**Background**

Small workshops and test labs want an arm that works beside people: loading machines, pressing buttons, fitting light parts. They move it from bench to bench and have no room for a control cabinet. They need a lightweight six-axis collaborative arm that carries its own controller and feels what its tool touches.

**Goals**

- Reach of 928.5 mm from the shoulder axis to the tool face, with 3 kg at full reach.
- Top speed of 180°/s at the two axes nearest the bench and 225°/s at the other four.
- Joint travel of at least ±130° from straight, and ±300° for the tool.
- Repeatability within ±0.1 mm.
- At most 12 kg with the controller.
- Forces to 200 N and torques to 7 N m sensed at the tool, in all six directions.
- Teaching and replay started by hand at the tool.
- When power fails, or an outside stop button with two contacts is pressed, the drives lose torque and the arm holds its load.

**Constraints**

- Supply: 24 V DC, 150 W in use, 600 W for up to a second. Besides that, one network cable and the stop button's.
- Indoor use, IP54.
- Bench: four M6 bolts on a 93 mm circle, at 60, 140, 220 and 300° from the connector side. The foot stays within a 120 mm circle.
- Tool face: six M4 threads on a 49 mm circle, with a 4 mm H7 pin hole on it. The tool's cable has a six-pole M8 x 1 connector.
- 400 arms a year, at a middle price.
- We are a small builder of robot drives and arms. Dies for metal can't be paid back at this volume. The joint drives must also suit our other arms, and be tested before they go into one.

---

**What hangs on the shoulder**

The worst case is the arm stretched out level. The payload alone asks 3 x 9.81 x 0.9285 = 27 N m of the shoulder. I estimate the links beyond it at 6.4 kg with their centre 0.47 m out, which adds 30, so J2 must hold 57 N m. The elbow, J3, needs about 26 and the wrist pitch, J5, about 5. The forearm roll, J4, sees under 6 when the tool sticks out sideways. J1 carries no weight about its own axis, but it swings about 6.5 kg m², its own rotor included; 60 N m brings that to 180°/s in about 0.35 s. J6 sees only loads off the tool's axis: 10 N m holds 3 kg at 0.34 m.

That gives three drive sizes, each used twice: 60, 30 and 10 N m rated. J4's own torque would suit the smallest, but its bearing takes most of J3's load as tilt, so it gets the middle one. Three sizes also suit the other arms better than six special ones.

For the reduction I weigh two-stage planetary gears against strain wave gears. A play of 3 arc minutes at J2 would move the tool 0.8 mm, and the brief allows 0.1. So I take strain wave cup sets: size 20 at 100:1, size 17 and size 14 at 80:1. All six axes then have their top speed at 3000 rpm, and the windings share one torque constant, 0.08 N m/A. They give 20.5 V between phases at that speed, which leaves 3.5 V of the supply for losses.

The motors give 0.88, 0.6 and 0.2 N m, so the drives reach rated torque at efficiencies of 68, 63 and 63%. At peak current (19, 12.5 and 5 A) they need about 70% for 107, 56 and 23 N m.

One crossed roller bearing carries each output. J1's takes the most tilt, about 120 N m when J2 gives its peak torque: over rollers on a 50 mm circle that is a pair of 2.4 kN forces, which goes into the bearing's order. The output screws work by friction. Ten M4 at 5 kN on a 38 mm circle hold 10 x 5000 x 0.15 x 0.019 = 142 N m against 107. At J3 ten M3 at 3 kN hold 72 against 56, and at J5 six hold 35 against 23.

**Folding past itself**

The lengths are 380, 405 and 143.5 mm, which add up to the reach. The forearm axis is offset 69 mm from the elbow. If upper arm and forearm lay in one plane, a folded elbow would need 37 + 34.5 = 71.5 mm between their axes, and they'd touch. I therefore set the upper arm to the side: its tube begins 69.5 mm from the middle plane and the forearm's root ends at 34.5. A fork would need a second bearing at each pitch joint and would get in the way of the fold.

The forearm then sweeps sideways, so that its head holds J5 beside the wrist. The last three axes still meet in one point, which keeps the arm's position sums in closed form.

**Wires through six turning joints**

With all drive boards in the base, fifteen motor wires would have to pass J1, nine of 1.6 mm and six of 1.2. They fill 25 of the 64 mm² in a 9 mm bore before any encoder or brake lead, and must twist by 178°. I put a round drive board behind each motor instead. Then one power pair and one signal lead run the length of the arm, through a hollow output shaft in every joint. They twist only between a silicone bush in front and a tie on the board behind. Slip rings aren't needed for this travel.

The controller is two 64 mm boards on the base's bottom plate. J1's drive board lies 54.7 mm above the bench and the upper board's top face lies at 29.4, so 25 mm remain for parts and leads.

**Holding 3 kg without power**

J5 and J6 get spring-applied disc brakes, 36 mm across and 12 high, of 0.25 N m. J2 needs 57 / 100 = 0.57 just to hold the arm, over twice as much, and such a disc brake would lengthen the joint. J1 to J4 therefore have a spoked wheel on the motor shaft and a solenoid whose spring drops a pin between the spokes. The wheel's room is only 4 mm deep. A friction ring lets it slip, at 85 N m on J1 and J2 and 44 on J3 and J4: above rated torque and under the reducer's peak. The wheel is laser-cut from 450 HB wear steel, because a spoke strikes the pin at speed.

The price is sag. The motor can turn one spoke pitch, 60°, before the pin catches. That is 0.6° at J2, or 10 mm at the tool, and J3 can add 7 mm. A hand under the tool could be caught, so before the arm waits for one, the controller must drop the pins and let the joints down onto their spokes, which isn't programmed yet. While a hand teaches at the tool the pins are drawn, and a power failure would still let the arm sag onto it. More spokes would shorten the drop; their number must be settled before release.

Stopped on its way down at full speed, a level arm also runs on: about J2, 86 mm nearer the load than J1, it swings about 5.4 kg m², and ½ x 5.4 x 3.14² = 27 J against 85 - 57 = 28 N m is up to about 55° with J2 alone moving, and more if J3 runs down too. The shoulder axis lies only 172 mm above the bench, which a stretched arm would strike within 11°. Within people's reach and low over the bench the drives must keep to a lower speed, to be worked out from this; full speed needs a fence.

The stop button's two contacts each drop a relay, and either one takes the torque off all bridges and closes all brakes without asking a processor. The 24 V rail stays on, so a gripper keeps its part.

**Skins and shells**

Base and links are hollow and curved. The upper arm milled from solid would start as a block of 8.7 kg, and no cutter reaches round its inside bends. Die casting is ruled out by its dies. I choose investment casting in A356, with only the seats, holes and mating faces machined. In the upper arm's 74 mm tube with its 5 mm wall, 57 N m gives 57,000 x 37 / 648,000 = 3 MPa. Strength doesn't set the wall; I want the stiffness, and this tube still lets the tool droop by about 0.25 mm.

Eight ABS caps close the openings through which drives go in and screws and plugs are reached. They snap on, so there are no screws to lose. Eight moulds for 400 sets a year are the tooling I find hardest to defend, and they need costing.

The drives' housings are round, so they are turned: 6061 for cases and plates, 7075 for output flanges and cable tubes. Reducers, bearings, motors, encoders, solenoids and disc brakes are bought.

**Feeling 200 N, surviving 23 N m**

The force sensor sits between J6 and the tool housing. A hub hangs in a ring on four beams of 3 x 6 mm, each with gauges on all four faces. It is turned and milled from 7075. J6's peak torque passes through the same beams. At 2.5 mm wide I estimate 420 MPa there, which leaves little margin: 7075 yields near 500, and a broken beam would drop the load. So they are 3 mm wide: 420 x (2.5 / 3)² = 292 MPa, with up to 31% less signal. That is J6's torque alone: 200 N and 7 N m at the tool can add to it, and in long fatigue 7075 bears only about 160 MPa. The amplifier stands on the sensor, so the two are calibrated as one unit. The tool housing holds the connector and two buttons.

**Building and opening it**

Each drive is built and run in on the bench. J1 goes into the base from below; then come shoulder, J2, upper arm, elbow with J3 and J4, forearm with J5, wrist, J6 and the tool end. J6 waits until J5's output screws are in, because it would hide them. The harness is threaded joint by joint, and the controller goes in with its leads plugged, before the caps snap on. For service, a cap comes off with a blade in its seam. V-rings close the joint gaps, foam the caps, and rubber the panel and bottom plate.

**Against the brief**

- Reach 928.5 mm: met. 3 kg at full reach: 26 of 30 N m at J3, but the 57 of 60 at J2 isn't shown yet, as it rests on my estimate of the links and on 68% efficiency. The links' masses must be summed from the model and the efficiency confirmed by the reducer's maker; if J2 falls short, the links must get lighter. If both hold, there is room for a load centred up to 0.1 m beyond the tool face.
- Speeds: reached at 24 V without load, by calculation; with 3 kg to be tested, since the windings' resistance takes part of the 3.5 V. Below about 20.5 V full speed is lost.
- Travel: met by the joints themselves. The least is 145°, one way at the elbow, and the tool has ±360°. Over a flat bench J2 can use only about 110° from upright, where the elbow would touch. There are no hard stops, so software must keep the links off the bench and each other.
- Repeatability: to be tested. One step of the 18-bit output encoder at J2 is 0.022 mm at full reach.
- Mass: met, 10.1 of 12 kg.
- Force sensing: range and accuracy to be tested in calibration.
- Teaching and replay: met, with a button for each.
- Stop and holding: met at rest on brake torque (85 against 57 N m at J2, 44 against 26 at J3, 20 against 5 at J5), with the sag above; missed from speed, until the lower speed that bounds the run-on is worked out. A stop from full speed strikes the pin with an estimated 1.7 kN, and the solenoid on its two M2 screws must be tested for that.
- Supply: the controller holds the peak to 25 A, 600 W. The 150 W in use depends on the work cycle and is to be tested. Cables: met, with one socket each for network and stop button.
- IP54: to be tested. At the tool end, only thread locker seals the holes of the buttons and the connector.
- Bench and tool interfaces: met; the foot is 107 mm across, of 120 allowed.
- Middle price: not costed; castings, drives and moulds must be priced before release.

One more weak spot: at full rated torque the small drive boards may reach the 95 °C at which they lower their current. The payload needs only half that torque at J5, but other arms may need it all: a bench run must show whether the boards need larger thermal pads.

To do next, as none of this is in the model that follows:

1. Work out the sensor's beams under all loads at once and in fatigue, widen them if they fall short, and overload a sample of the sensor body. Settle the number of spokes, and test the brake pin and its solenoid with stops from full speed. Confirm J2's load and efficiency, and price castings, drives and moulds. All this holds up the release.
2. Measure the run-on with J2 and J3 both at speed, and from it work out and program the lower speed near people and the bench. Program how the joints are let down onto their spokes. No piece changes, so these hold up only the first delivery.

design.py (build123d, millimetres) builds the pieces and their assembly, and ends with product, the parts list, where each made piece names the folder of its shop programs. Its other words: bodies: what moves as one, the first standing still; joins: how the copies of a body hold; joints: a tree, each at 0 in the pose drawn; couples: gears, screws, belts and cables; cables: drawn only; order: each copy with the way it comes from, and how far; show: about six seconds of the product at work; stands: false if it is held, hung or bolted down; mounted: what a wall, door or bench holds; yearly: how many are made in a year; spec: the ratings, loads, sizes and flows of such a product; drives: what moves each axis; tools: tool points with their payload; unit: two parts of one bought reducer or screw. Part 1 of 4:

FILE: design.py
"""Six-axis lightweight arm: 928.5 reach, 3 kg, controller in the base, force sensor at the wrist."""

import math
from collections import defaultdict, namedtuple
from dataclasses import dataclass
from functools import cache

from build123d import *


X, Y, Z = Vector(1, 0, 0), Vector(0, 1, 0), Vector(0, 0, 1)
UP = (Align.CENTER, Align.CENTER, Align.MIN)


def sin(degrees):
    return math.sin(math.radians(degrees))


def cos(degrees):
    return math.cos(math.radians(degrees))


# ---------------------------------------------------------------- axes and pose
SHOULDER_HEIGHT, SHOULDER_OFFSET = 172, 86
UPPER_ARM, ELBOW_OFFSET, FOREARM, TOOL_LENGTH = 380, 69, 405, 143.5
SHOULDER_ANGLE, ELBOW_ANGLE, WRIST_ANGLE = 20, 100, 60
SHOULDER_NECK, ELBOW_NECK = 15, 12  # slopes of the necks between two barrels
J1_FACE, J4_FACE, J6_FACE = 153, -103, -96  # output faces of the roll joints
ARM_SIDE, WRIST_SIDE = -65.5, -31  # output faces of the pitch joints
JOINT_GAP = 0.7

# ---------------------------------------------------------------- fits and fasteners
# Cap screws are 12.9. Screws, posts and the tool end's fittings are set in thread locker, which also seals their holes; it isn't listed as a join
CLOSE, SNUG, SLIP, BOND, PRESS = 0.01, 0.02, 0.04, 0.05, 0.02  # four plays and the interference, on a diameter; a reducer's pilots are close
LEAD = 0.4  # lead-in chamfer
EDGE_BREAK = 0.3  # the chamfer mill breaks the links' cut edges that a hand meets; they are drawn square
PITCH = {2: 0.4, 2.5: 0.45, 3: 0.5, 4: 0.7, 5: 0.8}  # ISO 261
CLEARANCE = {2: 2.4, 2.5: 2.9, 3: 3.4, 4: 4.5, 5: 5.5, 6: 6.6}  # ISO 273
CAP_HEAD = {2: (3.8, 1.5), 2.5: (4.5, 2), 3: (5.5, 2.5), 4: (7, 3), 5: (8.5, 4)}  # ISO 4762: head, key
COUNTERBORE = {2: 4.2, 2.5: 5, 3: 6}
SUNK_HEAD, SUNK_BELOW = 2.24, 0.2  # ISO 10642: head over thread; how far it lies under a round face
SMALL = 2  # thread of posts, plates and boards
POST_FLATS, SHORT_POST, POST, BRAKE_POST, LID_POST, LONG_POST = 4, 5, 7, 10, 14, 15
POST_STUD = {SHORT_POST: 4, POST: 3, BRAKE_POST: 5, LID_POST: 4, LONG_POST: 4}
DOWEL, DOWEL_PROUD = 3, 4
CLOCK_PIN, CLOCK_PIN_L = 2, 6  # a dowel that only sets which way round a part goes on
CLOCK_PLAY = 0.2  # round that dowel in a link's flange: the seat alone centres the module, and the screws' friction carries the torque
RADIAL_ANGLES = (0, 60, 90, 150, 180, 240, 270, 300)  # uneven, so that what radial screws hold goes in one way only
SPOT_FACE = 0.5  # under a screw's head on a cast face

# ---------------------------------------------------------------- seals and bushes, drawn at their free size
RING_W, RING_SUNK, RING_NECK = 2, 1.2, 0.3  # V-ring in each joint's gap: its body lies in a groove
RING_LIP, RING_LIP_T, RING_LEAN = 1.2, 0.85, 40  # its greased lip is bent back 0.5
FOAM_T, FOAM_GAP, STRIP_W, STRIP_IN = 1.5, 1, 1.5, 0.1  # closed-cell foam under the caps and the tool's lid
GASKET_T, GASKET_GAP = 1, 0.8  # 40 Shore rubber under the panel, its fittings and the bottom plate
GROOVE_DEEP, GROOVE_WIDE, LIP_GRIP = 0.75, 1.25, 0.4  # an O-ring's groove in cords; a lip under its journal
BUSH_COLLAR, BUSH_RIM, BUSH_SEAT, BUSH_SUNK = 19, 1.5, 20, 1.3  # the harness leaves a joint through a bush, whose collar is pinched between link and output flange
BUSH_BODY, BUSH_L, BUSH_GRIP, BUSH_SLOT, BUSH_WALL, BUSH_SLIT = 3.3, 8.5, 0.6, (6.8, 2), 1.5, 0.6
TIE_W, TIE_T, TIE_HEAD, TIE_BITE, BUSH_TIE = 2.5, 1, (4.7, 3.6, 5), 0.4, 6.2  # a cable tie squeezes the bush's nose onto the wires
TIE_SLOT, TIE_SPAN, TIED_HEIGHT = (3, 1.6), 8.8, 0.95  # others hold the wires down on a drive board, through two slots


# ---------------------------------------------------------------- joint modules
@dataclass(frozen=True)
class Module:
    """One size of joint. z runs from the output face back toward the drive board."""
    size: str
    d: float
    cable_bore: float
    ratio: int
    rated: float  # N m
    peak: float
    flange_d: float  # output flange, and the journal that the lip seal runs on
    nose: float  # its thickness
    recess: float  # how deep it stands in the next link
    deck: float  # that link's wall behind it
    output: tuple  # screws: thread, length, circle, count
    dowel: float
    roller_w: float  # crossed roller bearing
    roller_bore: float
    rollers: tuple  # their circle, and half a roller's diagonal
    seal: tuple  # outside, width
    ring: tuple  # screws through the reducer: thread, length, circle, count
    ring_seat: float  # where their heads bear
    mount: float  # length of the screws from a link's flange
    seat_end: float  # how far that link guides the module
    pilot: float
    teeth_d: float  # strain wave set
    cup: float  # length of the flexspline
    spline_w: float
    boss: tuple  # flexspline's boss: diameter, thickness
    flex: tuple  # its screws: thread, length, circle, count
    clamp: float
    cam: tuple  # wave generator's screws: thread, length, circle, count
    cord: float  # O-rings
    gap_ring: float  # bore
    flange_l: float  # motor case
    body_d: float
    stator: tuple  # outside, bore, stack, end winding
    shaft_d: float
    shaft_bore: float
    motor_l: float  # to the rear face of the rear plate
    brake_room: float
    drive_l: float  # from that face to the top of the drive board
    post_circle: float
    lead_circle: float
    board: tuple  # diameter, thickness
    outer_tie: float  # where the harness is tied down near the rim
    mouths: tuple  # of its outer and its inner signal plug
    pin_brake: bool
    gear_size: int  # of the strain wave set
    motor: float  # N m
    amps: tuple  # rms in a phase: rated, peak
    brake: float  # N m at the motor shaft: above rated / ratio, and under peak / ratio
    bearings: tuple  # of the motor shaft, of the cable tube
    grams: tuple  # roller rings, flexspline, circular spline, wave generator with its hub and Oldham ring, stator, windings, rotor
    radial: tuple = ()  # screws from a link's wall: thread, length
    radial_at: float = 0
    radial_depth: float = 0  # of their threads, which are blind so that the grease stays in

    face = property(lambda m: m.recess + JOINT_GAP)  # face of the link that holds the module
    roller_end = property(lambda m: m.nose + m.roller_w)
    housing_l = property(lambda m: m.cup - m.spline_w)
    spline_at = property(lambda m: m.roller_end + m.housing_l)
    case_at = property(lambda m: m.roller_end + m.cup)
    back = property(lambda m: m.case_at + m.motor_l)
    length = property(lambda m: m.back + m.drive_l)
    flange_end = property(lambda m: m.case_at + m.flange_l)
    front_bearing = property(lambda m: m.case_at + SPIGOT + LIP)
    rear_bearing = property(lambda m: m.back - LIP - WAVE_HIGH - BEARING_W)
    stack_end = property(lambda m: m.rear_bearing - (2.5 if m.pin_brake else 1.5))
    stack_at = property(lambda m: m.stack_end - m.stator[2])
    case_end = property(lambda m: m.back - PLATE)
    encoder_at = property(lambda m: m.back + m.brake_room)
    shaft_end = property(lambda m: m.encoder_at + ENCODER_W)
    tube_bearing = property(lambda m: m.encoder_at - BEARING_W - 1)
    tube_seat = property(lambda m: m.cable_bore + (3 if m.pin_brake else 2))
    tube_race = property(lambda m: m.tube_seat + (6 if m.pin_brake else 5))
    race = property(lambda m: m.shaft_d + 7)
    rotor_seat = property(lambda m: m.shaft_d + 1.5)
    brake_seat = property(lambda m: m.shaft_d - (3 if m.pin_brake else 1))
    encoder_seat = property(lambda m: m.brake_seat - 1)
    plate_circle = property(lambda m: (m.body_d + m.stator[0]) / 2)
    reader_at = property(lambda m: m.back + (POST if m.pin_brake else BRAKE_EAR + BRAKE_POST))
    board_at = property(lambda m: m.length - m.board[1])


SPIGOT, LONG_SPIGOT, LIP, PLATE = 1, 2, 1, 3
TORQUE_CONSTANT = 0.08  # N m/A of all three windings: 20.5 V between two phases at 3000 rpm, where each axis has its top speed
BEARING_W, WAVE_HIGH, WAVE_FREE, WAVE_T = 4, 1, 2, 0.3
RACE_SHOULDER, RACE_RELIEF, TUBE_FLOAT = 0.8, 1, 0.5  # the cable tube's bearing stops on a shoulder of the motor shaft by its outer ring; the tube floats in it
ROTOR_OVERHANG, AIR_GAP, STACK_RIM = 1, 0.5, 1.2
BRAKE_ROOM, ENCODER_W, READER_T = 4, 2, 1
OUTPUT_SPIGOT, CABLE_HOLE, BOARD_BORE = 2, 16, 10
POST_ANGLE, PLATE_ANGLE, SOLENOID_ANGLE, LEAD_STEP, LEAD_HOLE = 60, 90, 120, 3.3, 2.4
LINER, SLEEVE_BORE = 0.2, 1.7  # what keeps the wires off the metal
OLDHAM_FLOAT, OLDHAM_PLAY, OLDHAM_T, OLDHAM_RIM, TONGUE_W, TONGUE_H = 0.2, 0.1, 2, 3, 4, 1.2  # the wave generator floats that far to any side
INNER_TIE, PLUG_HEIGHT = 6.5, 1.5  # the harness's inner tie from the axis; the lead of a side plug above the board
CONTACT_Y, CONTACT_HEIGHT = 7, 4  # the two power contacts beside a signal plug; the wire of an angled plug above the board
WHEEL_D, WHEEL_HUB, WHEEL_BORE, WHEEL_T, WHEEL_AT, SPOKES, SPOKE_W = 39, 31, 23, 2.5, 0.4, 6, 4
WHEEL_SPACER_D, WHEEL_SPACER_T = 26, 1
PIN_D, PIN_RADIUS, PIN_STROKE, PIN_POCKET, PIN_POCKET_D = 3, 18.5, 4.5, 2, 3.6
SOLENOID_D, SOLENOID_L, SOLENOID_FOOT, SOLENOID_SPREAD = 9, 12, 3, 18
SOLENOID_WEB_T, SOLENOID_WEB_H, SOLENOID_WEB_SPREAD = 4.4, 6, 6  # the web fills the room between the foot's two screws
BRAKE_D, BRAKE_BORE, BRAKE_EAR, DISC_D, DISC_FLATS = 36, 25, 2.5, 31, 18.1  # 31 N of spring force hold 0.25 N m; the magnet behind the disc is 8 x 8 in section
BRIDGE_X, BRIDGE_Y, BRIDGE_T, BRIDGE_FOOT, BRIDGE_ANGLES = (-10, 3), -9, 2.5, (4.6, 3), (233, 285)  # carries the FETs' heat to the rear plate, at about 4 K/W
PAD_T, PAD_GAP, PAD_L = 2, 1.9, 12  # the soft pad between the two, into which FETs and shunts sink
# On J5 and J6 soft pads carry the heat of the bridges' chip, and of the copper beside it, into the brake's body: thickness, first and last angle
CHIP_PAD, BOARD_PAD = (2, 265, 288), (3, 239, 264)

# A plug on a drive board: its mouth, the way that it faces, the pitch of its leads, their height above the board, their diameter.
# The leads come up through notches in the rim, so the board goes on and comes off with them unplugged
Plug = namedtuple("Plug", "mouth angle pitch height d")
PIN_BRAKE_PLUGS = {"motor": Plug((-8, -14.5), 180, 3.5, 2.7, 1.6), "encoders": Plug((1.5, 21), 90, 0, PLUG_HEIGHT, 0.6),
                   "thermistor": Plug((19.5, 12), 0, 0, PLUG_HEIGHT, 0.7), "brake": Plug((0, 9), 90, 1.25, 4.3, 0.7)}
SPRING_BRAKE_PLUGS = {"motor": Plug((-4.4, -17.5), 270, 2, 1, 1.2), "encoders": Plug((1, 17), 90, 0, PLUG_HEIGHT, 0.6),
                      "thermistor": Plug((15, 12), 0, 0, PLUG_HEIGHT, 0.7), "brake": Plug((-9, 15), 90, 1.25, 2, 0.7)}
PIN_BRAKE_LEADS, SPRING_BRAKE_LEADS = (213, 34), (256, 36)  # where the phases and the windings' thermistor leave the rear plate

# The reducers are cup sets 20, 17 and 14 with an Oldham coupling, at the lengths of their catalogue
LARGE = Module("large", d=70, cable_bore=9, ratio=100, rated=60, peak=107,
               flange_d=48, nose=8, recess=1.5, deck=6, output=(4, 20, 38, 10), dowel=12,
               roller_w=12, roller_bore=16, rollers=(50, 2.5), seal=(54, 3), ring=(3, 45, 62, 12), ring_seat=11.5,
               mount=10, seat_end=30, pilot=54,
               teeth_d=50.8, cup=28.8, spline_w=7.5, boss=(34, 3), flex=(5, 12, 25, 8), clamp=2, cam=(2.5, 16, 19.5, 4), cord=1, gap_ring=75.4,
               flange_l=11, body_d=66, stator=(56, 39, 18, 3.5), shaft_d=25, shaft_bore=14, motor_l=37, brake_room=BRAKE_ROOM, drive_l=12.5,
               post_circle=44.6, lead_circle=43.4, board=(52, 1.6), outer_tie=21.8, mouths=(14.6, -13.7), pin_brake=True,
               gear_size=20, motor=0.88, amps=(11, 19), brake=0.85, bearings=(6705, 6701), grams=(125, 160, 38, 108, 66, 30, 4, 150, 45, 85))
MEDIUM = Module("medium", d=60, cable_bore=9, ratio=80, rated=30, peak=56,
                flange_d=40, nose=7, recess=1.5, deck=6, output=(3, 20, 32, 10), dowel=10,
                roller_w=11, roller_bore=16, rollers=(42, 2.1), seal=(46, 3), ring=(2.5, 40, 53, 12), ring_seat=11.5,
                mount=8, seat_end=28, radial=(2.5, 8), radial_at=25, radial_depth=5.2, pilot=46,
                teeth_d=43.2, cup=27.9, spline_w=6.5, boss=(30, 2.5), flex=(3, 10, 23, 12), clamp=2, cam=(2.5, 16, 19.5, 4), cord=1, gap_ring=60,
                flange_l=10, body_d=57, stator=(48, 34, 17, 3.5), shaft_d=25, shaft_bore=14, motor_l=35.5, brake_room=BRAKE_ROOM, drive_l=12.5,
                post_circle=44.6, lead_circle=43.4, board=(52, 1.6), outer_tie=21.8, mouths=(14.6, -13.7), pin_brake=True,
                gear_size=17, motor=0.6, amps=(7.5, 12.5), brake=0.55, bearings=(6705, 6701), grams=(85, 105, 24, 68, 34, 32, 4, 100, 30, 42))
SMALL_JOINT = Module("small", d=50, cable_bore=8, ratio=80, rated=10, peak=23,
                     flange_d=33, nose=5.5, recess=1, deck=4.5, output=(3, 16, 26, 6), dowel=8,
                     roller_w=8, roller_bore=13, rollers=(35, 1.8), seal=(38, 2), ring=(2, 35, 44, 12), ring_seat=8,
                     mount=6, seat_end=20, radial=(2, 6), radial_at=17, radial_depth=4.1, pilot=38.5,
                     teeth_d=35.6, cup=24.5, spline_w=6, boss=(24, 2), flex=(2.5, 8, 18, 8), clamp=1.5, cam=(2, 16, 16, 4), cord=0.8, gap_ring=50,
                     flange_l=8, body_d=46.5, stator=(38, 27, 12, 2), shaft_d=20, shaft_bore=11.8, motor_l=28, brake_room=10, drive_l=16,
                     post_circle=41, lead_circle=34.6, board=(46, 1.2), outer_tie=18.3, mouths=(11.2, -12.5), pin_brake=False,
                     gear_size=14, motor=0.2, amps=(2.5, 5), brake=0.25, bearings=(6704, 6700), grams=(46, 52, 13, 43, 21, 26, 3, 44, 12, 17))

# ---------------------------------------------------------------- base
FOOT_D, FOOT_H, FOOT_CONE, FOOT_EDGE, FOOT_BLEND = 107, 12, 22, 3, 8
COLUMN_D, SEAM = 81, 107
BOLT, BOLT_CIRCLE, BOLT_ANGLES, BOLT_POCKET, BOLT_FLOOR = 6, 93, (60, 140, 220, 300), 11, 7
BOSS_FACE, BOSS_W, BOSS_H, BOSS_R = 42, 62, 73.5, 3
PANEL_W, PANEL_LOW, PANEL_HIGH, PANEL_T = 61, 0.5, 72, 2.5
PANEL_ROWS, PANEL_COLUMN, PORT_D, PORT_FLANGE, PORT_PROUD = (25, 48), 12.5, 16, 20, 1.5
ANTENNA_Z, ANTENNA_X, ANTENNA_D, ANTENNA_TOP = 64.5, 62.5, 9.5, 111
SMA = 6.35  # 1/4-36 UNS
PORT_DEPTH, PORT_NUT, WINDOW_W, WINDOW_LOW, WINDOW_HIGH = 17, 19, 48, 13, 70
PANEL_SCREW, PANEL_SCREW_Y, PANEL_SCREW_Z = 2.5, 27, (9, 67)
BASE_SPIGOT_D, BASE_SPIGOT_TOP, SKIRT_PLAY, BASE_ROOM, BASE_MOUTH = 75, J1_FACE - LARGE.face, 0.8, 72, 71
BOTTOM_D, BOTTOM_PLAY, BOTTOM_T, BOTTOM_AT, BOTTOM_SCREW, BOTTOM_CIRCLE, BOTTOM_EAR = 81, 0.4, 3, 1.2, 2.5, 83, 9
BOTTOM_ANGLES = (42, 114, 180, 246, 318)  # clear of the bench bolts and the panel
STACK_D, STACK_FLAT, STACK_T, STACK_CIRCLE, STACK_ANGLES = 64, 20, 1.6, 55, (60, 120, 240, 300)
BOTTOM_GASKET_D, RESISTOR, RESISTOR_OHMS = 77, (32, 28, 1), 2.7  # the braking resistor's heat passes through the plate's bare rim into the base
THERMAL_FUSE, THERMAL_FUSE_AT = (8, 6, 2.5), (9, -4)  # on the resistor's track, and in series with it
BOTTOM_SEAT = BOTTOM_AT + BOTTOM_T + GASKET_GAP
CONTROL_AT = BOTTOM_AT + BOTTOM_T + POST
POWER_AT = CONTROL_AT + STACK_T + LONG_POST
PANEL_BACK = BOSS_FACE + GASKET_GAP
PANEL_FRONT = PANEL_BACK + PANEL_T
PORT_SEAT = PANEL_FRONT + GASKET_GAP

# ---------------------------------------------------------------- bands and forearm hub
FOREARM_D, WRIST_D = 69, 57
BAND_PROUD, BAND_SUNK, BAND_STRETCH = 0.4, 0.8, 0.02
NARROW_BAND, WIDE_BAND, WRIST_BAND = 7.5, 23.5, 6.5
TICK_L, TICK_W, TICK_DEEP, TICK_FROM_BAND = 3, 1, 0.5, 3.5  # J4's zero mark, between the bands
WRIST_END = -93
HUB_D, HUB_BORE, HUB_END, HUB_SCREWS, HUB_SCREWS_AT = 60, 48, -20, (3, 8), -12

# ---------------------------------------------------------------- tool end, down from the wrist's centre
ADAPTER_AT, SENSOR_AT, SENSOR_END, TOOL_AT = WRIST_END - JOINT_GAP, -99.5, -118, -119.4
BUTTON_Z, BUTTON_ANGLE, BUTTON_D, BUTTON_HEAD, BEZEL, BEZEL_R, BEZEL_FACE = -132, 65, 12, 14, 18, 5, 30
BEZEL_EDGE, BEZEL_PLAY, BUTTON_PITCH = 1, 0.3, 0.75
SOCKET_D, SOCKET_PITCH, SOCKET_PROUD, SOCKET_COLLAR = 8, 0.5, 11, (10, 1.5)  # the collar is sunk in the housing
COUPLING_PITCH, COUPLING_BORE, COUPLING_DEPTH, PIN_CIRCLE = 1, 5.8, 7, 3.4  # male M8 x 1 circular connector, IEC 61076-2-104
TOOL_THREAD, TOOL_CIRCLE, TOOL_HOLES, TOOL_THREAD_L = 4, 49, 6, 6
TOOL_PIN, TOOL_PIN_L, TOOL_PIN_ANGLE = 4, 6, 180  # H7, on the bolt circle as ISO 9409-1 has it
SENSOR_BORE, SENSOR_HUB, SENSOR_WAY, BEAM_W, BEAM_H, BEAM_ROOT = 44, 22, 8, 3, 6, 1.1
FLEXURE_AT, FLEXURE_T, FLEXURE_L, FLEXURE_SLOT = 18, 0.7, 15, 2.2  # a leaf across each beam's outer end gives way along the beam
SENSOR_RING, SENSOR_SCREWS = (2.5, 20, 49.5, 6), (3, 10, 16, 4)  # thread, length, circle, count
HUB_DOWEL_ANGLES, HUB_DOWEL_L = (0, 90), 8
SEAL_T, SENSOR_O_RING, GAUGE, GAUGE_RADIUS = 2, (53.5, 0.8), (2.5, 2.2, 0.2), 13.8  # about 370 microstrain at 200 N from the side, at least 540 at 7 N m
AMPLIFIER_D, AMPLIFIER_CIRCLE, AMPLIFIER_LUG, TOOL_BOARD_D, TOOL_BOARD_T = 43, 38, 10, 39, 1
TOOL_BORE, TOOL_ROOF, TOOL_POSTS, TOOL_POST_CIRCLE = 40, -123.5, (30, 150, 210, 330), 34
LID_D, LID_PLAY, LID_T, LID_SEAT, BEZEL_SEAT, BUTTON_DEPTH = 42.5, 0.3, 2, -139.5, 26.5, 10

# ---------------------------------------------------------------- the links' skins
# A row is a section across a bend: its points on the inside, on the spine and on the outside, its half width,
# and how full its outer half is (2 is an ellipse). The skin is faired inside the rows, as a spline is.
SHOULDER_COLUMN = [  # x, z
    ((-40.5, -66.5), (0, -66.5), (40.5, -66.5), 40.5, 2),
    ((-40.5, -63), (0, -55), (40.5, -47), 40.5, 2),
    ((-41, -59), (0, -40), (41, -21), 40.5, 2),
    ((-43, -55), (0, -25), (40, 8), 40.5, 2.1),
    ((-46, -51), (-15, -17), (16, 17), 40.5, 2.6),
    ((-51, -47), (-33, -13), (-18, 21), 40, 2.3)]
SHOULDER_BARREL = [  # along the neck, y
    ((-50, -40.5), (-37, 0), (-25, 44), 37.5, 2.8),
    ((-46.5, -43), (-19, 0), (11, 51), 42.5, 3.3),
    ((-44.5, -46), (-2, -2), (44, 46), 44.5, 2.4),
    ((-43.5, -49), (0, -20), (43.5, 9), 43.5, 2),
    ((-43, -52), (0, -37), (43.5, -22), 43.5, 2),
    ((-43, -58), (0, -52), (43, -46), 43, 2),
    ((-43, ARM_SIDE), (0, ARM_SIDE), (43, ARM_SIDE), 43, 2)]
ELBOW_COLUMN = [  # x, z
    ((34.5, -103), (0, -103), (-34.5, -103), 34.5, 2),
    ((34.5, -86), (0, -86), (-34.5, -86), 34.5, 2),
    ((34.5, -72), (0, -68), (-34.5, -64), 34.5, 2),
    ((34.5, -61), (0, -51), (-34.5, -42), 34.5, 2),
    ((36, -52), (0, -36), (-35, -20), 34.5, 2),
    ((38, -46), (0, -21), (-33, 4), 34.5, 2.1),
    ((40, -43), (11, -16), (-12, 10), 34.5, 2.6),
    ((44, -39), (24, -11), (13, 15), 33.5, 2.3)]
ELBOW_BARREL = [  # along the neck, y
    ((-39.5, -35), (-25, 0), (-18, 39), 32, 2.7),
    ((-37.5, -38.5), (-13, 0), (10, 46), 35, 3.4),
    ((-36.5, -42), (-2, -2), (36, 43), 36, 2.4),
    ((-36, -46), (0, -19), (36, 8), 36, 2),
    ((-36, -50), (0, -37), (36, -24), 36, 2),
    ((-36, -57), (0, -52), (36, -47), 36, 2),
    ((-36, ARM_SIDE), (0, ARM_SIDE), (36, ARM_SIDE), 36, 2)]
ARM_ROWS = [  # z, y
    ((43, -62), (0, -62), (-43, -62), 43, 2),
    ((43, -65), (0, -70.5), (-43, -76.5), 43, 2),
    ((44.5, -68), (0, -83.5), (-44, -100.5), 43.5, 2),
    ((48, -70.5), (4, -98.5), (-40, -132.5), 43, 2.3),
    ((55, -71.5), (26, -104.5), (0, -138.5), 42, 2.4),
    ((68, -71.5), (54, -106.5), (42, -142.5), 39.5, 2.1),
    ((95, -70.5), (93, -106.5), (91, -144.5), 37.5, 2),
    ((140, -69.5), (140, -106.5), (140, -143.5), 37, 2),
    ((190, -69.5), (190, -106.5), (190, -143.5), 37, 2),
    ((245, -69.5), (245, -106.5), (245, -143.5), 37, 2),
    ((292, -70.5), (293, -106.5), (294, -143.5), 36.5, 2),
    ((318, -71.5), (329, -106.5), (340, -142.5), 36.5, 2.1),
    ((331, -71.5), (356, -104.5), (380, -138.5), 36.5, 2.4),
    ((339, -70.5), (376, -98.5), (414, -132.5), 36.5, 2.2),
    ((342.5, -68), (380, -83.5), (417, -100.5), 36.5, 2),
    ((344, -65), (380, -70.5), (416, -76.5), 36, 2),
    ((344, -62), (380, -62), (416, -62), 36, 2)]
FOREARM_ROWS = [  # z, y
    ((28.5, -30.5), (0, -30.5), (-28.5, -30.5), 28.5, 2),
    ((28.5, -44), (0, -51), (-28.5, -58), 28.5, 2),
    ((29, -58), (0, -76), (-29, -95), 28.5, 2),
    ((32, -62), (1, -92), (-29, -127), 28.5, 2.5),
    ((38, -64), (19, -94), (2, -129), 28, 3.2),
    ((50, -63), (44, -90), (37, -118), 25, 2.2),
    ((72, -60), (72, -84), (72, -109), 24, 2),
    ((103, -54), (106, -76), (110, -98), 22.5, 2),
    ((141, -45), (146, -64), (151, -84), 23, 2),
    ((177, -24), (183, -46), (189, -69), 24, 2),
    ((210, 1), (216, -26), (222, -54), 26.5, 2),
    ((240, 22), (244, -9), (248, -42), 30.5, 2),
    ((268, 34.5), (269, 0), (270, -34.5), 34, 2),
    ((287, 34.5), (287, 0), (287, -34.5), 34.5, 2),
    ((305.5, 34.5), (305.5, 0), (305.5, -34.5), 34.5, 2)]
WRIST_ROWS = [  # z, y
    ((-28.5, -34), (0, -34), (28.5, -34), 28.5, 2),
    ((-28.5, -32.5), (0, -26), (28.5, -20), 28.5, 2),
    ((-29.5, -31), (0, -15), (29, 1), 28.5, 2),
    ((-32, -29.5), (-2, -4), (27, 24), 28.5, 2.1),
    ((-37, -28.5), (-18, 0), (-1, 28), 28.5, 2.2),
    ((-46, -28.5), (-38, 0), (-30, 28.5), 28.5, 2),
    ((-59, -28.5), (-58, 0), (-57, 28.5), 28.5, 2),
    ((-76, -28.5), (-76, 0), (-76, 28.5), 28.5, 2),
    ((-95, -28.5), (-95, 0), (-95, 28.5), 28.5, 2)]
QUARTER = 6  # points on a quarter of a section
WALL = {"shoulder": 4.5, "upper arm": 5, "elbow": 4, "forearm": 4, "wrist": 4.2}
CAST_BLEND = 2
ELBOW_RELIEF = (3.5, 0, 10)  # foot of a round cut that blunts the inner edge of the cover's rim

# ---------------------------------------------------------------- where links and joints lie
SHOULDER_AT = Pos(0, 0, SHOULDER_HEIGHT)
ARM_AT = SHOULDER_AT * Pos(-SHOULDER_OFFSET, 0, 0) * Rot(0, -SHOULDER_ANGLE, 0)
ELBOW_AT = ARM_AT * Pos(0, 0, UPPER_ARM) * Rot(0, 180 - ELBOW_ANGLE, 0) * Pos(-ELBOW_OFFSET, 0, 0)
FOREARM_AT = ELBOW_AT * Pos(0, 0, -FOREARM)
WRIST_AT = FOREARM_AT * Rot(0, -WRIST_ANGLE, 0)
LINK_AT = {"base": Location(), "shoulder": SHOULDER_AT, "upper arm": ARM_AT, "elbow": ELBOW_AT, "forearm": FOREARM_AT, "wrist": WRIST_AT, "tool": WRIST_AT}
TO_J1 = X * cos(SHOULDER_NECK) - Z * sin(SHOULDER_NECK)
TO_J4 = -X * cos(ELBOW_NECK) - Z * sin(ELBOW_NECK)

# A module's frame in the link that holds it, and in the link that its output carries.
Axle = namedtuple("Axle", "name module holder case carried output")
J1 = Axle("J1", LARGE, "base", Plane(Z * J1_FACE, -X, -Z), "shoulder", Plane(Z * (J1_FACE - SHOULDER_HEIGHT), -X, -Z))
J2 = Axle("J2", LARGE, "shoulder", Plane((-SHOULDER_OFFSET, ARM_SIDE, 0), TO_J1, Y), "upper arm", Plane(Y * ARM_SIDE, Z, Y))
J3 = Axle("J3", MEDIUM, "elbow", Plane((ELBOW_OFFSET, ARM_SIDE, 0), TO_J4, Y), "upper arm", Plane((0, ARM_SIDE, UPPER_ARM), Z, Y))
J4 = Axle("J4", MEDIUM, "elbow", Plane(Z * J4_FACE, X, Z), "forearm", Plane(Z * (FOREARM + J4_FACE), X, Z))
J5 = Axle("J5", SMALL_JOINT, "forearm", Plane(Y * WRIST_SIDE, Z, -Y), "wrist", Plane(Y * WRIST_SIDE, Z, -Y))
J6 = Axle("J6", SMALL_JOINT, "wrist", Plane(Z * J6_FACE, Y, Z), "tool", Plane(Z * J6_FACE, X, Z))

# ---------------------------------------------------------------- caps
# A cap's rim is flat behind its corner and climbs from there along the link. Its hooks stand round the middle of the foam's push: at reach from the axis
# one at the tail and one on each side, and one at the nose; where a module or its harness lies under the nose, the side hooks are set forward instead.
# A lip of the link stands inside the rim, as far as lip_end where a module's way leaves no room for more, and takes a push or a grip.
# The barbs slope, so that a blade in the seam prises the cap off whole.
# The two covers' rims meet their skins at 30 degrees, so their noses are blunt: they end that much short, in a land of 0.5
Cap = namedtuple("Cap", "link frame corner slope blend reach nose setback lip_end blunt", defaults=[0, 60, 0])
CAPS = {
    "Shoulder cover": Cap("shoulder", Plane(Z * -7, -X, Z), 15, 54, 45, 34, 35, setback=9, blunt=0.9),
    "Shoulder cap": Cap("shoulder", Plane((-SHOULDER_OFFSET, 22, 0), TO_J1, Y), 19, 39, 40, 36.5, 38),
    "Lower arm cap": Cap("upper arm", Plane(Y * -110.5, Z, -Y), 16, 53, 15, 36, 35),
    "Upper arm cap": Cap("upper arm", Plane((0, -110.5, UPPER_ARM), -Z, -Y), 15, 53, 15, 29.5, 34),
    "Elbow cap": Cap("elbow", Plane((ELBOW_OFFSET, 22, 0), TO_J4, Y), 17, 41, 30, 31.3, None, setback=-7, lip_end=-12),
    "Elbow cover": Cap("elbow", Plane(Z * -9, X, Z), 11, 55, 40, 28.5, 30.5, setback=11, blunt=0.9),
    "Forearm cap": Cap("forearm", Plane(Y * -109, Z, -Y), 11, 38, 15, 25.5, None, setback=-6, lip_end=-60),
    "Wrist cap": Cap("wrist", Plane(Y * 4, -Z, Y), 10, 48, 20, 24, None, setback=-7.5),
}
CAP_WALL, CAP_PLAY, CAP_LIP = 1.8, 0.3, 2
LAND_RUN = 9  # a blunt nose's land runs out that far behind its tip
HOOK_W, HOOK_T, HOOK_L, BARB, BARB_L, BARB_SLOPE, HOOK_PLAY, RIB_DRAFT, CATCH_LEAD = 3, 1.3, 8, 0.8, 2.6, 0.3, 0.05, 0.7, 0.7


# ================================================================ features
def on_circle(d, angles):
    return [(d / 2 * cos(a), d / 2 * sin(a)) for a in angles]


def spaced(count, first=0):
    return [first + 360 * k / count for k in range(count)]


def pattern(screws, between=False):
    """The places of a ring of screws, or those half way between them."""
    _, _, circle, count = screws
    return on_circle(circle, spaced(count, 180 / count * between))


def chamfered(outline):
    """(diameter, z) corners; a third size chamfers that corner."""
    points = []
    for before, (d, z, *edge), after in zip(outline[-1:] + outline[:-1], outline, outline[1:] + outline[:1]):
        for toward in (before, after) if edge else (None,):
            step = Vector((toward[0] - d) / 2, toward[1] - z).normalized() * edge[0] if edge else Vector()
            points.append((d + 2 * step.X, z + step.Y))
    return points


def turned(outline, frame=Plane.XY):
    """The half section of a round body about the frame's z."""
    return Face(Wire.make_polygon([frame.from_local_coords((d / 2, 0, z)) for d, z in chamfered(outline)]))


def turn(outline, frame=Plane.XY, mode=Mode.ADD):
    revolve(turned(outline, frame), Axis(frame.origin, frame.z_dir), mode=mode)


def sleeve(bore, outside, z0, z1):
    return [(bore, z0), (outside, z0), (outside, z1), (bore, z1)]


def rod(places, d, z0, z1, frame=Plane.XY, mode=Mode.ADD):
    with Locations(*[frame.location * Pos(x, y, min(z0, z1)) for x, y in places]):
        Cylinder(d / 2, abs(z1 - z0), align=UP, mode=mode)


def drill(places, d, z0, z1, frame=Plane.XY):
    rod(places, d, z0, z1, frame, Mode.SUBTRACT)


def tap_blind(places, thread, z, depth, frame=Plane.XY):
    """A thread of that depth (signed) from z, in a hole three pitches deeper."""
    drill(places, thread, z, z + depth, frame)
    drill(places, thread - PITCH[thread], z, z + depth + math.copysign(3 * PITCH[thread], depth), frame)


def countersink(seats, thread, depth):
    """Clearance holes for ISO 10642 screws; a seat is the top of the head."""
    head, hole = SUNK_HEAD * thread, CLEARANCE[thread]
    with BuildPart(mode=Mode.PRIVATE) as tool:
        turn([(0, 0.6), (head + 1.2, 0.6), (hole, (hole - head) / 2), (hole, -depth), (0, -depth)])
    with Locations(*seats):
        add(tool.part, mode=Mode.SUBTRACT)


def radial_seats(frame, d, z):
    """Screws that point at the frame's axis, sunk into a round face."""
    return [frame.location * Rot(0, 0, a) * Pos(d / 2 - SUNK_BELOW, 0, z) * Rot(0, 90, 0) for a in RADIAL_ANGLES]


def tap_radially(d, z, thread, depth):
    """Threads of that depth in a round face, in holes a pitch and a half deeper."""
    for bore, deep in ((thread, depth), (thread - PITCH[thread], depth + 1.5 * PITCH[thread])):
        with Locations(*[seat * Pos(0, 0, SUNK_BELOW - deep) for seat in radial_seats(Plane.XY, d, z)]):
            Cylinder(bore / 2, deep + 1, align=UP, mode=Mode.SUBTRACT)


AXIS = [(0, 0)]
FLIP = Rot(180, 0, 0)


# ================================================================ skins
def rings(rows, axes, origin=Vector(), first_rail=0):
    """Points round each row: four superelliptic quarters between the four rails."""
    out = []
    for inside, spine, outside, half, full in rows:
        a, o, b = (origin + axes[0] * u + axes[1] * w for u, w in (inside, spine, outside))
        rails, ring = [a - o, axes[2] * half, b - o, axes[2] * -half], []
        for k, n in enumerate((2, full, full, 2)):
            for c, s in ((cos(90 * j / QUARTER), sin(90 * j / QUARTER)) for j in range(QUARTER)):
                ring.append(o + (rails[k] * c + rails[(k + 1) % 4] * s) / (c**n + s**n) ** (1 / n))
        out.append(ring[first_rail * QUARTER:] + ring[:first_rail * QUARTER])
    return out


def knuckle(column, barrel, offset, neck):
    """An upright column that bends into a neck, and the neck that bends into a barrel along y."""
    up = neck.cross(Y) * -math.copysign(1, offset)
    return rings(column, (X, Z, -Y)) + rings(barrel, (-neck, Y, up), X * offset, 3)


def faired(control, per_row=3):
    """Sections on the cubic B-spline of the rows."""
    control = [[a * 2 - b for a, b in zip(*control[:2])], *control, [b * 2 - a for a, b in zip(*control[-2:])]]
    spans = [(k, j / per_row) for k in range(len(control) - 3) for j in range(per_row)] + [(len(control) - 4, 1)]
    return [[(a * (1 - t) ** 3 + b * (3 * t**3 - 6 * t * t + 4) + c * (3 * (t + t * t - t**3) + 1) + d * t**3) / 6
             for a, b, c, d in zip(*control[k:k + 4])] for k, t in spans]


def sunk(net, wall):
    """The same sections one wall further in."""
    out = []
    for i, ring in enumerate(net):
        middle, row = sum(ring, Vector()) / len(ring), []
        for j, p in enumerate(ring):
            normal = (net[i + 1][j] - net[i - 1][j]).cross(ring[(j + 1) % len(ring)] - ring[j - 1]) if 0 < i < len(net) - 1 else middle - p
            row.append(p + normal.normalized() * math.copysign(wall, normal.dot(middle - p)))
        out.append(row)
    return out


def section(ring):
    loop, edges = ring + ring[:2], []
    for a, b in ((k, k + QUARTER) for k in range(0, len(ring), QUARTER)):
        ways = [(loop[j + 1] - ring[j - 1]).normalized() * (loop[j] - loop[next_to]).length for j, next_to in ((a, a + 1), (b, b - 1))]
        edges.append(Edge.make_spline(loop[a:b + 1], ways, parameters=list(range(QUARTER + 1)), scale=False))
    return Wire(edges)


@cache
def skin(link, wall=0):
    """A link's outer body with its caps on, or the room one wall inside it. Its ends run 2 past the joint faces."""
    if link == "shoulder":
        control = knuckle(SHOULDER_COLUMN, SHOULDER_BARREL, -SHOULDER_OFFSET, TO_J1)
    elif link == "elbow":
        control = knuckle(ELBOW_COLUMN, ELBOW_BARREL, ELBOW_OFFSET, TO_J4)
    else:
        control = rings({"upper arm": ARM_ROWS, "forearm": FOREARM_ROWS, "wrist": WRIST_ROWS}[link], (Z, Y, X))
    return Solid.make_loft([section(ring) for ring in sunk(faired(control), wall)])


# ================================================================ caps
@cache
def above_rim(name, gap=0):
    """All that lies on the cap's side of its rim, or of the link's rim that gap under it, in the cap's frame."""
    cap, far = CAPS[name], 80
    corner = cap.corner + gap * math.tan(math.radians(cap.slope / 2))
    top = (corner + far * cos(cap.slope), far * sin(cap.slope) - gap)
    with BuildPart() as space:
        with BuildSketch(Plane.XZ) as rim:
            Polygon((-far, -gap), (corner, -gap), top, (-far, top[1]), align=None)
            fillet(rim.vertices().sort_by_distance((corner, -gap, 0))[0], cap.blend + gap)
        extrude(amount=far, both=True)
    return space.part


def flat_end(cap):
    return cap.corner - cap.blend * math.tan(math.radians(cap.slope / 2))


def rim_height(cap, x):
    run = max(x - flat_end(cap), 0)
    return cap.blend - math.sqrt(cap.blend**2 - run**2) if run < cap.blend * sin(cap.slope) else (x - cap.corner) * math.tan(math.radians(cap.slope))


def hook_places(name):
    """On the face of each catch, with x pointing out."""
    cap = CAPS[name]
    side = math.sqrt(cap.reach**2 - cap.setback**2)
    places = [(-cap.setback, side, 90), (-cap.reach, 0, 180), (-cap.setback, -side, 270), (cap.nose, 0, 0)]
    return [Pos(x, y, rim_height(cap, x)) * Rot(0, 0, angle) for x, y, angle in places if x is not None]


def at_hooks(name, corners, width, draft=0):
    """A prism at each hook; corners are (outward from the catch's face, above the rim)."""
    slope = math.tan(math.radians(draft))
    sides = [Wire.make_polygon([(r, side * (width / 2 + slope * z), z) for r, z in corners]) for side in (-1, 1)]
    return [at * Solid.make_loft(sides, ruled=True) for at in hook_places(name)]


def hook_fingers(name):
    face, tip, top = -HOOK_PLAY, -HOOK_L - BARB_L, 1.5
    back = [(face - HOOK_T - z * math.tan(math.radians(RIB_DRAFT)), z) for z in (tip, top)]
    return at_hooks(name, [(face, top), (face, -HOOK_L), (face + BARB, -HOOK_L - BARB_SLOPE), (face + BARB, -HOOK_L - BARB_SLOPE - 0.3), (face - 0.3, tip), *back], HOOK_W, RIB_DRAFT)


def hook_ribs(name):
    root, high = -HOOK_PLAY - HOOK_T, 35
    grow = high * math.tan(math.radians(RIB_DRAFT))
    ends = [Wire.make_polygon([(root - g, -HOOK_W / 2 - g, z), (root + 14, -HOOK_W / 2 - g, z), (root + 14, HOOK_W / 2 + g, z), (root - g, HOOK_W / 2 + g, z)])
            for g, z in ((0.1, -3), (0.1 + grow, high))]
    return [at * Solid.make_loft(ends, ruled=True) for at in hook_places(name)]


@cache
def cap_room(name):
    cap = CAPS[name]
    with BuildPart() as room:
        add(cap.frame.to_local_coords(skin(cap.link, CAP_WALL)))
        add(hook_ribs(name), mode=Mode.SUBTRACT)
    return room.part


@cache
def rim_line(name):
    cap = CAPS[name]
    faces = (cap.frame.to_local_coords(skin(cap.link)) & above_rim(name)).faces().filter_by(GeomType.BSPLINE, reverse=True)
    return Wire([edge for face in faces for edge in face.edges().filter_by(GeomType.LINE, reverse=True)])


def rim_stations(name, count=72):
    """Round the rim's outer edge: a point, the ways inward and downward, and how far a blunt nose stands back there."""
    cap, line, stations = CAPS[name], rim_line(name), []
    tip = line.bounding_box().max.X
    for p, heading in ((line @ (k / count), line % (k / count)) for k in range(count)):
        lean = min(max((p.X - flat_end(cap)) / cap.blend, 0), sin(cap.slope))
        down = Vector(lean, 0, -math.sqrt(1 - lean**2))
        inward = heading.cross(down) * math.copysign(1, -heading.cross(down).dot(p))
        stations.append((p, inward, down, cap.blunt * (1 - (tip - p.X) / LAND_RUN)))
    return stations


def feather_edge(name):
    """What lies beyond a blunt nose's land, which is square to the rim."""
    cap = CAPS[name]
    along, slope_at = X * cos(cap.slope) + Z * sin(cap.slope), flat_end(cap) + cap.blend * sin(cap.slope)
    land = sorted((p + inward * back + down for p, inward, down, back in rim_stations(name) if p.X > slope_at), key=lambda p: p.Y)
    beyond = Wire.make_polygon([land[-1], land[-1] + along * 30 + Y * 30, land[0] + along * 30 - Y * 30, land[0]], close=False)
    return Solid.extrude(Face(Wire([Edge.make_spline(land), *beyond.edges()])), along.cross(Y) * 3)


@cache
def cap_skin(name):
    """The link's outer body in the cap's frame."""
    cap = CAPS[name]
    with BuildPart() as body:
        add(cap.frame.to_local_coords(skin(cap.link)))
        if cap.blunt:
            add(feather_edge(name), mode=Mode.SUBTRACT)
    return body.part


@cache
def make_cap(name):
    """A shell cut from its link's skin, with snap hooks on ribs."""
    with BuildPart() as shell:
        add(cap_skin(name))
        add(above_rim(name), mode=Mode.INTERSECT)
        add(cap_room(name), mode=Mode.SUBTRACT)
        add(hook_fingers(name))
    return shell.part


def make_cap_strip(name):
    """A foam strip, stuck along the cap's rim."""
    corners = ((0, 0), (STRIP_W, 0), (STRIP_W, FOAM_T), (0, FOAM_T))
    sections = [[p + inward * (max(back, 0) + STRIP_IN + w) + down * t for w, t in corners] for p, inward, down, back in rim_stations(name)]
    rails = [Edge.make_spline(list(rail), periodic=True, parameters=list(range(len(sections) + 1))) for rail in zip(*sections)]
    with BuildPart() as strip:
        add(Solid(Shell([Face.make_surface_from_curves(rails[k - 1], rails[k]) for k in range(4)])))
    return strip.part


def caps_of(link):
    return [name for name, cap in CAPS.items() if cap.link == link]


def add_catches(link):
    """In a link's room: a lug for each hook, with a slot that keys its finger, a funnel into the slot that is open through the rim, and a pocket for the barb."""
    low, pocket, slot, mouth = -HOOK_L - BARB_L - 0.5, BARB + 0.25, HOOK_W + 2 * CAP_PLAY, -FOAM_GAP - 2 * CATCH_LEAD
    funnel = ((-0.2, -0.1), (2 * CATCH_LEAD + 0.2, CATCH_LEAD + 0.1), (3 - mouth, CATCH_LEAD + 0.1))  # height, flare
    for name in caps_of(link):
        with Locations(CAPS[name].frame):
            lugs = at_hooks(name, [(0, -HOOK_L), (12, -HOOK_L), (12, 4), (0, 4)], HOOK_W + 6)[:3]
            add(lugs + at_hooks(name, [(0, -HOOK_L), (3, -HOOK_L), (12, 6), (12, 14), (0, 14)], HOOK_W + 6)[3:], mode=Mode.SUBTRACT)
            add(at_hooks(name, [(-6, low), (pocket, low), (pocket, -HOOK_L), (0, -HOOK_L), (0, 4), (-6, 4)], slot))
            add([at * Pos(-3, 0, mouth) * Solid.make_loft([Wire.make_polygon([(x * (3 + flare), y * (slot / 2 + flare), z) for x, y in ((-1, -1), (1, -1), (1, 1), (-1, 1))])
                                                           for z, flare in funnel], ruled=True) for at in hook_places(name)])


@cache
def opening(name):
    """What is cut from a link for a cap: all above its rim, but for the lip, which is notched for the hooks' ribs."""
    cap = CAPS[name]
    with BuildPart() as cut:
        add(above_rim(name, FOAM_GAP))
        if cap.lip_end > -cap.reach:
            with BuildPart(mode=Mode.SUBTRACT):
                add(cap.frame.to_local_coords(skin(cap.link, CAP_WALL + CAP_PLAY)))
                add(above_rim(name, FOAM_GAP + 1), mode=Mode.INTERSECT)
                add(above_rim(name, -CAP_LIP), mode=Mode.SUBTRACT)
                add(at_hooks(name, [(-7, -12), (12, -12), (12, 20), (-7, 20)], HOOK_W + 2 * (CAP_PLAY + CATCH_LEAD + 0.2)), mode=Mode.SUBTRACT)
                split(bisect_by=Plane.YZ.offset(cap.lip_end), keep=Keep.BOTTOM)
    return cap.frame.from_local_coords(cut.part)


def cut_rims(link):
    add([opening(name) for name in caps_of(link)], mode=Mode.SUBTRACT)


# ================================================================ what a link has at a joint
def pitch_bore(m, stock=0):
    """A pitch module comes in through the cap's opening, and J1 through the bottom of the base; each stops on a flange."""
    seat, way, hole = m.d + SLIP - 2 * stock, m.d + 0.6, m.flange_d + 2
    return [(0, -3), (hole, -3), (hole, m.nose + stock), (seat, m.nose + stock), (seat, m.seat_end - 4 * stock),
            (way, m.seat_end + 1.1), (way, m.length + 10), (0, m.length + 10)]


def roll_bore(m, mouth, stock=0):
    """J4 and J6 come in from the front and stop on the flange of their case; the lead-in lies behind the V-ring's step."""
    seat, way = m.d + SLIP - 2 * stock, m.body_d + 1
    lead = [(seat, mouth - 3)] if stock else [(seat + 1, mouth - 3), (seat + 1, mouth + RING_SUNK), (seat, mouth + RING_SUNK + 0.5)]
    return [(0, mouth - 3), *lead, (seat, m.flange_end - stock), (way, m.flange_end - stock), (way, m.flange_end + 5), (0, m.flange_end + 5)]


def plug(room, frame, d, outer, inner):
    """Leaves solid metal in a link's room, from outside to an inner face that blends into the wall."""
    drill(AXIS, d, outer, inner, frame)
    fillet(room.faces().sort_by_distance(frame.from_local_coords((0, 0, inner)))[0].outer_wire().edges(), CAST_BLEND)


def trim(frame, d, z, way):
    """Faces a link's end at z."""
    drill(AXIS, d, z, z + 4 * way, frame)

def flange_holes(axle):
    """For the screws and the dowel that hold a module's output bearing against a flange."""
    m = axle.module
    drill(mount_places(m), CLEARANCE[m.ring[0]], 0, m.nose + 0.5, axle.case)
    drill(mount_places(m), COUNTERBORE[m.ring[0]], 0, mount_seat(m), axle.case)
    drill(clock_place(m), CLOCK_PIN + CLOCK_PLAY, 0, m.nose + 0.5, axle.case)


def pitch_seat(axle):
    m = axle.module
    trim(axle.case, m.d + 22, m.face, -1)
    turn(pitch_bore(m)[:5] + [(m.d + 0.3, m.seat_end + 0.5), (0, m.seat_end + 0.5)], axle.case, Mode.SUBTRACT)
    flange_holes(axle)
    ring_groove(m, axle.case, m.face, 1)


def clock_place(m):
    """A dowel stands in the first place of the output bearing's ring of screws."""
    return pattern(m.ring)[:1]


def mount_places(m):
    return pattern(m.ring)[1:]


def ring_groove(m, frame, face, way):
    """For the V-ring, into a joint face."""
    turn(sleeve(m.gap_ring, m.gap_ring + 2 * RING_W, face - way, face + way * RING_SUNK), frame, Mode.SUBTRACT)


def mount_seat(m):
    return m.face + m.ring[0]


def dowel_place(m):
    return pattern(m.output, True)[1:2]


def output_seat(m, frame):
    """Recess, bolt circle and dowel hole for a module's output flange, and the seat of the cable bush."""
    recess = m.flange_d + SLIP
    turn([(0, -BUSH_SUNK), (BUSH_SEAT, -BUSH_SUNK), (BUSH_SEAT, 0), (recess, 0), (recess, m.recess - LEAD), (recess + 2 * LEAD + 1, m.recess + 0.5), (0, m.recess + 0.5)], frame, Mode.SUBTRACT)
    output_holes(m, frame)
    drill(pattern(m.output), spot_face_d(m), SPOT_FACE - m.deck, -m.deck - 0.5, frame)


def spot_face_d(m):
    return CAP_HEAD[m.output[0]][0] + 1


def output_holes(m, frame):
    drill(pattern(m.output), CLEARANCE[m.output[0]], 1, -m.deck - 0.5, frame)
    drill(dowel_place(m), DOWEL + SNUG, 1, -m.deck - 0.5, frame)


def band_groove(frame, d, z0, z1):
    turn(sleeve(d - 2 * BAND_SUNK, d + 6, z0, z1), frame, Mode.SUBTRACT)


# ================================================================ base
@cache
def base_body(stock=0):
    with BuildPart() as body:
        rod(AXIS, COLUMN_D, -stock, SEAM)
        with BuildSketch(Plane.YZ) as boss:
            with Locations((0, (BOSS_H - stock) / 2)):
                Rectangle(BOSS_W, BOSS_H + stock)
            fillet(boss.vertices().group_by(Axis.Y)[-1], BOSS_R)
        extrude(amount=FOOT_D / 2)
        fillet(body.edges(Select.NEW).filter_by_position(Axis.Z, FOOT_H, SEAM), BOSS_R)
        with BuildSketch(Plane.XZ) as outline:
            Polygon((0, -stock), (FOOT_D / 2, -stock), (FOOT_D / 2, FOOT_H), (COLUMN_D / 2, FOOT_CONE), (COLUMN_D / 2, SEAM + stock),
                    (BASE_SPIGOT_D / 2 + stock, SEAM + stock), (BASE_SPIGOT_D / 2 + stock, BASE_SPIGOT_TOP + stock), (0, BASE_SPIGOT_TOP + stock), align=None)
            fillet(outline.vertices().sort_by_distance((FOOT_D / 2, FOOT_H))[0], FOOT_EDGE)
            fillet(outline.vertices().sort_by_distance((COLUMN_D / 2, FOOT_CONE))[0], FOOT_BLEND)
        revolve(axis=Axis.Z)
        split(bisect_by=Plane.YZ.offset(BOSS_FACE + stock), keep=Keep.BOTTOM)
        with BuildSketch(Plane.XY.offset(BOLT_FLOOR)):
            with Locations(*[Rot(0, 0, a) * Pos(BOLT_CIRCLE / 2 + BOLT_POCKET, 0) for a in BOLT_ANGLES]):
                SlotCenterToCenter(2 * BOLT_POCKET, BOLT_POCKET)
        extrude(amount=FOOT_CONE, mode=Mode.SUBTRACT)
    return body.part


@cache
def base_room(stock=0):
    step = SEAM - 5
    with BuildPart() as room:
        turn([(0, -3), (BASE_MOUTH, -3), (BASE_MOUTH, FOOT_H), (BASE_ROOM, FOOT_H + 5), (BASE_ROOM, step - 5), (LARGE.d, step), (0, step)])
        turn(pitch_bore(LARGE, stock), J1.case)
        with BuildSketch(Plane.YZ):
            with Locations((0, (WINDOW_LOW + WINDOW_HIGH) / 2)):
                RectangleRounded(WINDOW_W, WINDOW_HIGH - WINDOW_LOW, BOSS_R)
        extrude(amount=BOSS_FACE + 3)
    return room.part


PANEL_SCREWS = [(side * PANEL_SCREW_Y, z) for side in (-1, 1) for z in PANEL_SCREW_Z]
BOTTOM_SCREWS = on_circle(BOTTOM_CIRCLE, BOTTOM_ANGLES)
STACK_POSTS = on_circle(STACK_CIRCLE, STACK_ANGLES)
PORTS = [(side * PANEL_COLUMN, z) for z in PANEL_ROWS for side in (-1, 1)]
BOSS_THREAD = 6


def bottom_outline(play=0):
    """Round, with an ear for each screw."""
    with BuildSketch(mode=Mode.PRIVATE) as outline:
        Circle((BOTTOM_D + play) / 2)
        with Locations(*BOTTOM_SCREWS):
            Circle((BOTTOM_EAR + play) / 2)
        fillet(outline.vertices().filter_by(lambda v: abs(Vector(v).length - (BOTTOM_D + play) / 2) < 1e-3), 2 - play / 2)
    return outline.sketch


def make_base():
    with BuildPart() as base:
        add(base_body())
        add(base_room(), mode=Mode.SUBTRACT)
        extrude(bottom_outline(BOTTOM_PLAY), BOTTOM_AT + BOTTOM_T, mode=Mode.SUBTRACT)
        drill(AXIS, BOTTOM_GASKET_D + BOTTOM_PLAY, 0, BOTTOM_SEAT)
        drill(on_circle(BOLT_CIRCLE, BOLT_ANGLES), CLEARANCE[BOLT], 0, BOLT_FLOOR + 1)
        tap_blind(BOTTOM_SCREWS, BOTTOM_SCREW, BOTTOM_AT + BOTTOM_T, BOSS_THREAD)
        tap_blind(PANEL_SCREWS, PANEL_SCREW, BOSS_FACE, -BOSS_THREAD, Plane.YZ)
        flange_holes(J1)
    return base.part


def make_bottom_plate():
    with BuildPart() as plate:
        extrude(bottom_outline(), BOTTOM_T)
        drill(STACK_POSTS + AXIS, SMALL, 0, BOTTOM_T)
        countersink([Pos(x, y) * FLIP for x, y in BOTTOM_SCREWS], BOTTOM_SCREW, BOTTOM_T)
    return plate.part


def make_bottom_gasket():
    with BuildPart() as gasket:
        turn(sleeve(BASE_MOUTH, BOTTOM_GASKET_D, 0, GASKET_T))
    return gasket.part


def panel_blank(thickness):
    with BuildSketch(mode=Mode.PRIVATE) as blank:
        with Locations((0, (PANEL_LOW + PANEL_HIGH) / 2)):
            RectangleRounded(PANEL_W, PANEL_HIGH - PANEL_LOW, BOSS_R)
    extrude(blank.sketch, thickness)


def make_panel():
    with BuildPart() as panel:
        panel_blank(PANEL_T)
        drill(PORTS, PORT_D + 0.2, 0, PANEL_T)
        drill([(0, ANTENNA_Z)], SMA + 0.15, 0, PANEL_T)
        countersink([Pos(x, y, PANEL_T) for x, y in PANEL_SCREWS], PANEL_SCREW, PANEL_T)
    return panel.part


def make_panel_gasket():
    with BuildPart() as gasket:
        panel_blank(GASKET_T)
        with BuildSketch():
            with Locations((0, (WINDOW_LOW + WINDOW_HIGH) / 2)):
                RectangleRounded(WINDOW_W, WINDOW_HIGH - WINDOW_LOW, BOSS_R)
        extrude(amount=GASKET_T, mode=Mode.SUBTRACT)
        drill(PANEL_SCREWS, CLEARANCE[PANEL_SCREW], 0, GASKET_T)
    return gasket.part


# ================================================================ links
SKIRT_END, SKIRT_D = J1_FACE - SEAM - JOINT_GAP, BASE_SPIGOT_D + SKIRT_PLAY  # its end along J1


@cache
def shoulder_room(stock=0):
    m = LARGE
    with BuildPart() as room:
        add(skin("shoulder", WALL["shoulder"]))
        drill(AXIS, COLUMN_D + 2, SKIRT_END + 4, -m.deck, J1.output)
        plug(room, J2.case, m.d + 12, -2, m.seat_end + 2)
        add_catches("shoulder")
        turn([(0, -m.deck - 1), (CABLE_HOLE, -m.deck - 1), (CABLE_HOLE, m.recess + stock),
              (SKIRT_D - 2 * stock, m.recess + stock), (SKIRT_D - 2 * stock, SKIRT_END + 4), (0, SKIRT_END + 4)], J1.output)
        turn(pitch_bore(m, stock), J2.case)
    return room.part


def make_shoulder():
    with BuildPart() as link:
        add(skin("shoulder"))
        add(shoulder_room(), mode=Mode.SUBTRACT)
        cut_rims("shoulder")
        trim(J1.output, COLUMN_D + 6, SKIRT_END, 1)
        ring_groove(LARGE, J1.output, SKIRT_END, -1)
        output_seat(LARGE, J1.output)
        pitch_seat(J2)
    return link.part


@cache
def upper_arm_room():
    with BuildPart() as room:
        add(skin("upper arm", WALL["upper arm"]))
        for axle in (J2, J3):
            m = axle.module
            plug(room, axle.output, m.d + 30, 6, -m.deck)
            rod(AXIS, CABLE_HOLE, -m.deck - 1, 6, axle.output)
        add_catches("upper arm")
    return room.part


def make_upper_arm():
    with BuildPart() as link:
        add(skin("upper arm"))
        add(upper_arm_room(), mode=Mode.SUBTRACT)
        cut_rims("upper arm")
        for axle in (J2, J3):
            trim(axle.output, axle.module.d + 22, axle.module.recess, 1)
            output_seat(axle.module, axle.output)
    return link.part


def narrow_band_at():
    return MEDIUM.radial_at - NARROW_BAND / 2


@cache
def elbow_body():
    with BuildPart() as body:
        add(skin("elbow"))
        band_groove(J4.case, FOREARM_D, narrow_band_at(), narrow_band_at() + NARROW_BAND)
        with BuildSketch(Plane(J4.case.from_local_coords((0, FOREARM_D / 2 - TICK_DEEP, narrow_band_at() - TICK_FROM_BAND)), Z, Y)):
            SlotOverall(TICK_L, TICK_W)
        extrude(amount=1, taper=-10, mode=Mode.SUBTRACT)
    return body.part


@cache
def elbow_room(stock=0):
    m = MEDIUM
    with BuildPart() as room:
        add(skin("elbow", WALL["elbow"]))
        plug(room, J4.case, FOREARM_D + 4, -2, m.flange_end + 3)
        drill(AXIS, m.d + 10, -2, m.seat_end + 2, J3.case)
        add(skin("elbow", CAP_WALL) & Solid.make_cylinder(m.d / 2, 20, Plane(ELBOW_RELIEF)))
        add_catches("elbow")
        turn(roll_bore(m, m.face, stock), J4.case)
        turn(pitch_bore(m, stock), J3.case)
    return room.part


def make_elbow():
    with BuildPart() as link:
        add(elbow_body())
        add(elbow_room(), mode=Mode.SUBTRACT)
        cut_rims("elbow")
        trim(J4.case, FOREARM_D + 6, MEDIUM.face, -1)
        ring_groove(MEDIUM, J4.case, MEDIUM.face, 1)
        countersink(radial_seats(J4.case, FOREARM_D - 2 * BAND_SUNK, MEDIUM.radial_at), MEDIUM.radial[0], 5)
        pitch_seat(J3)
    return link.part
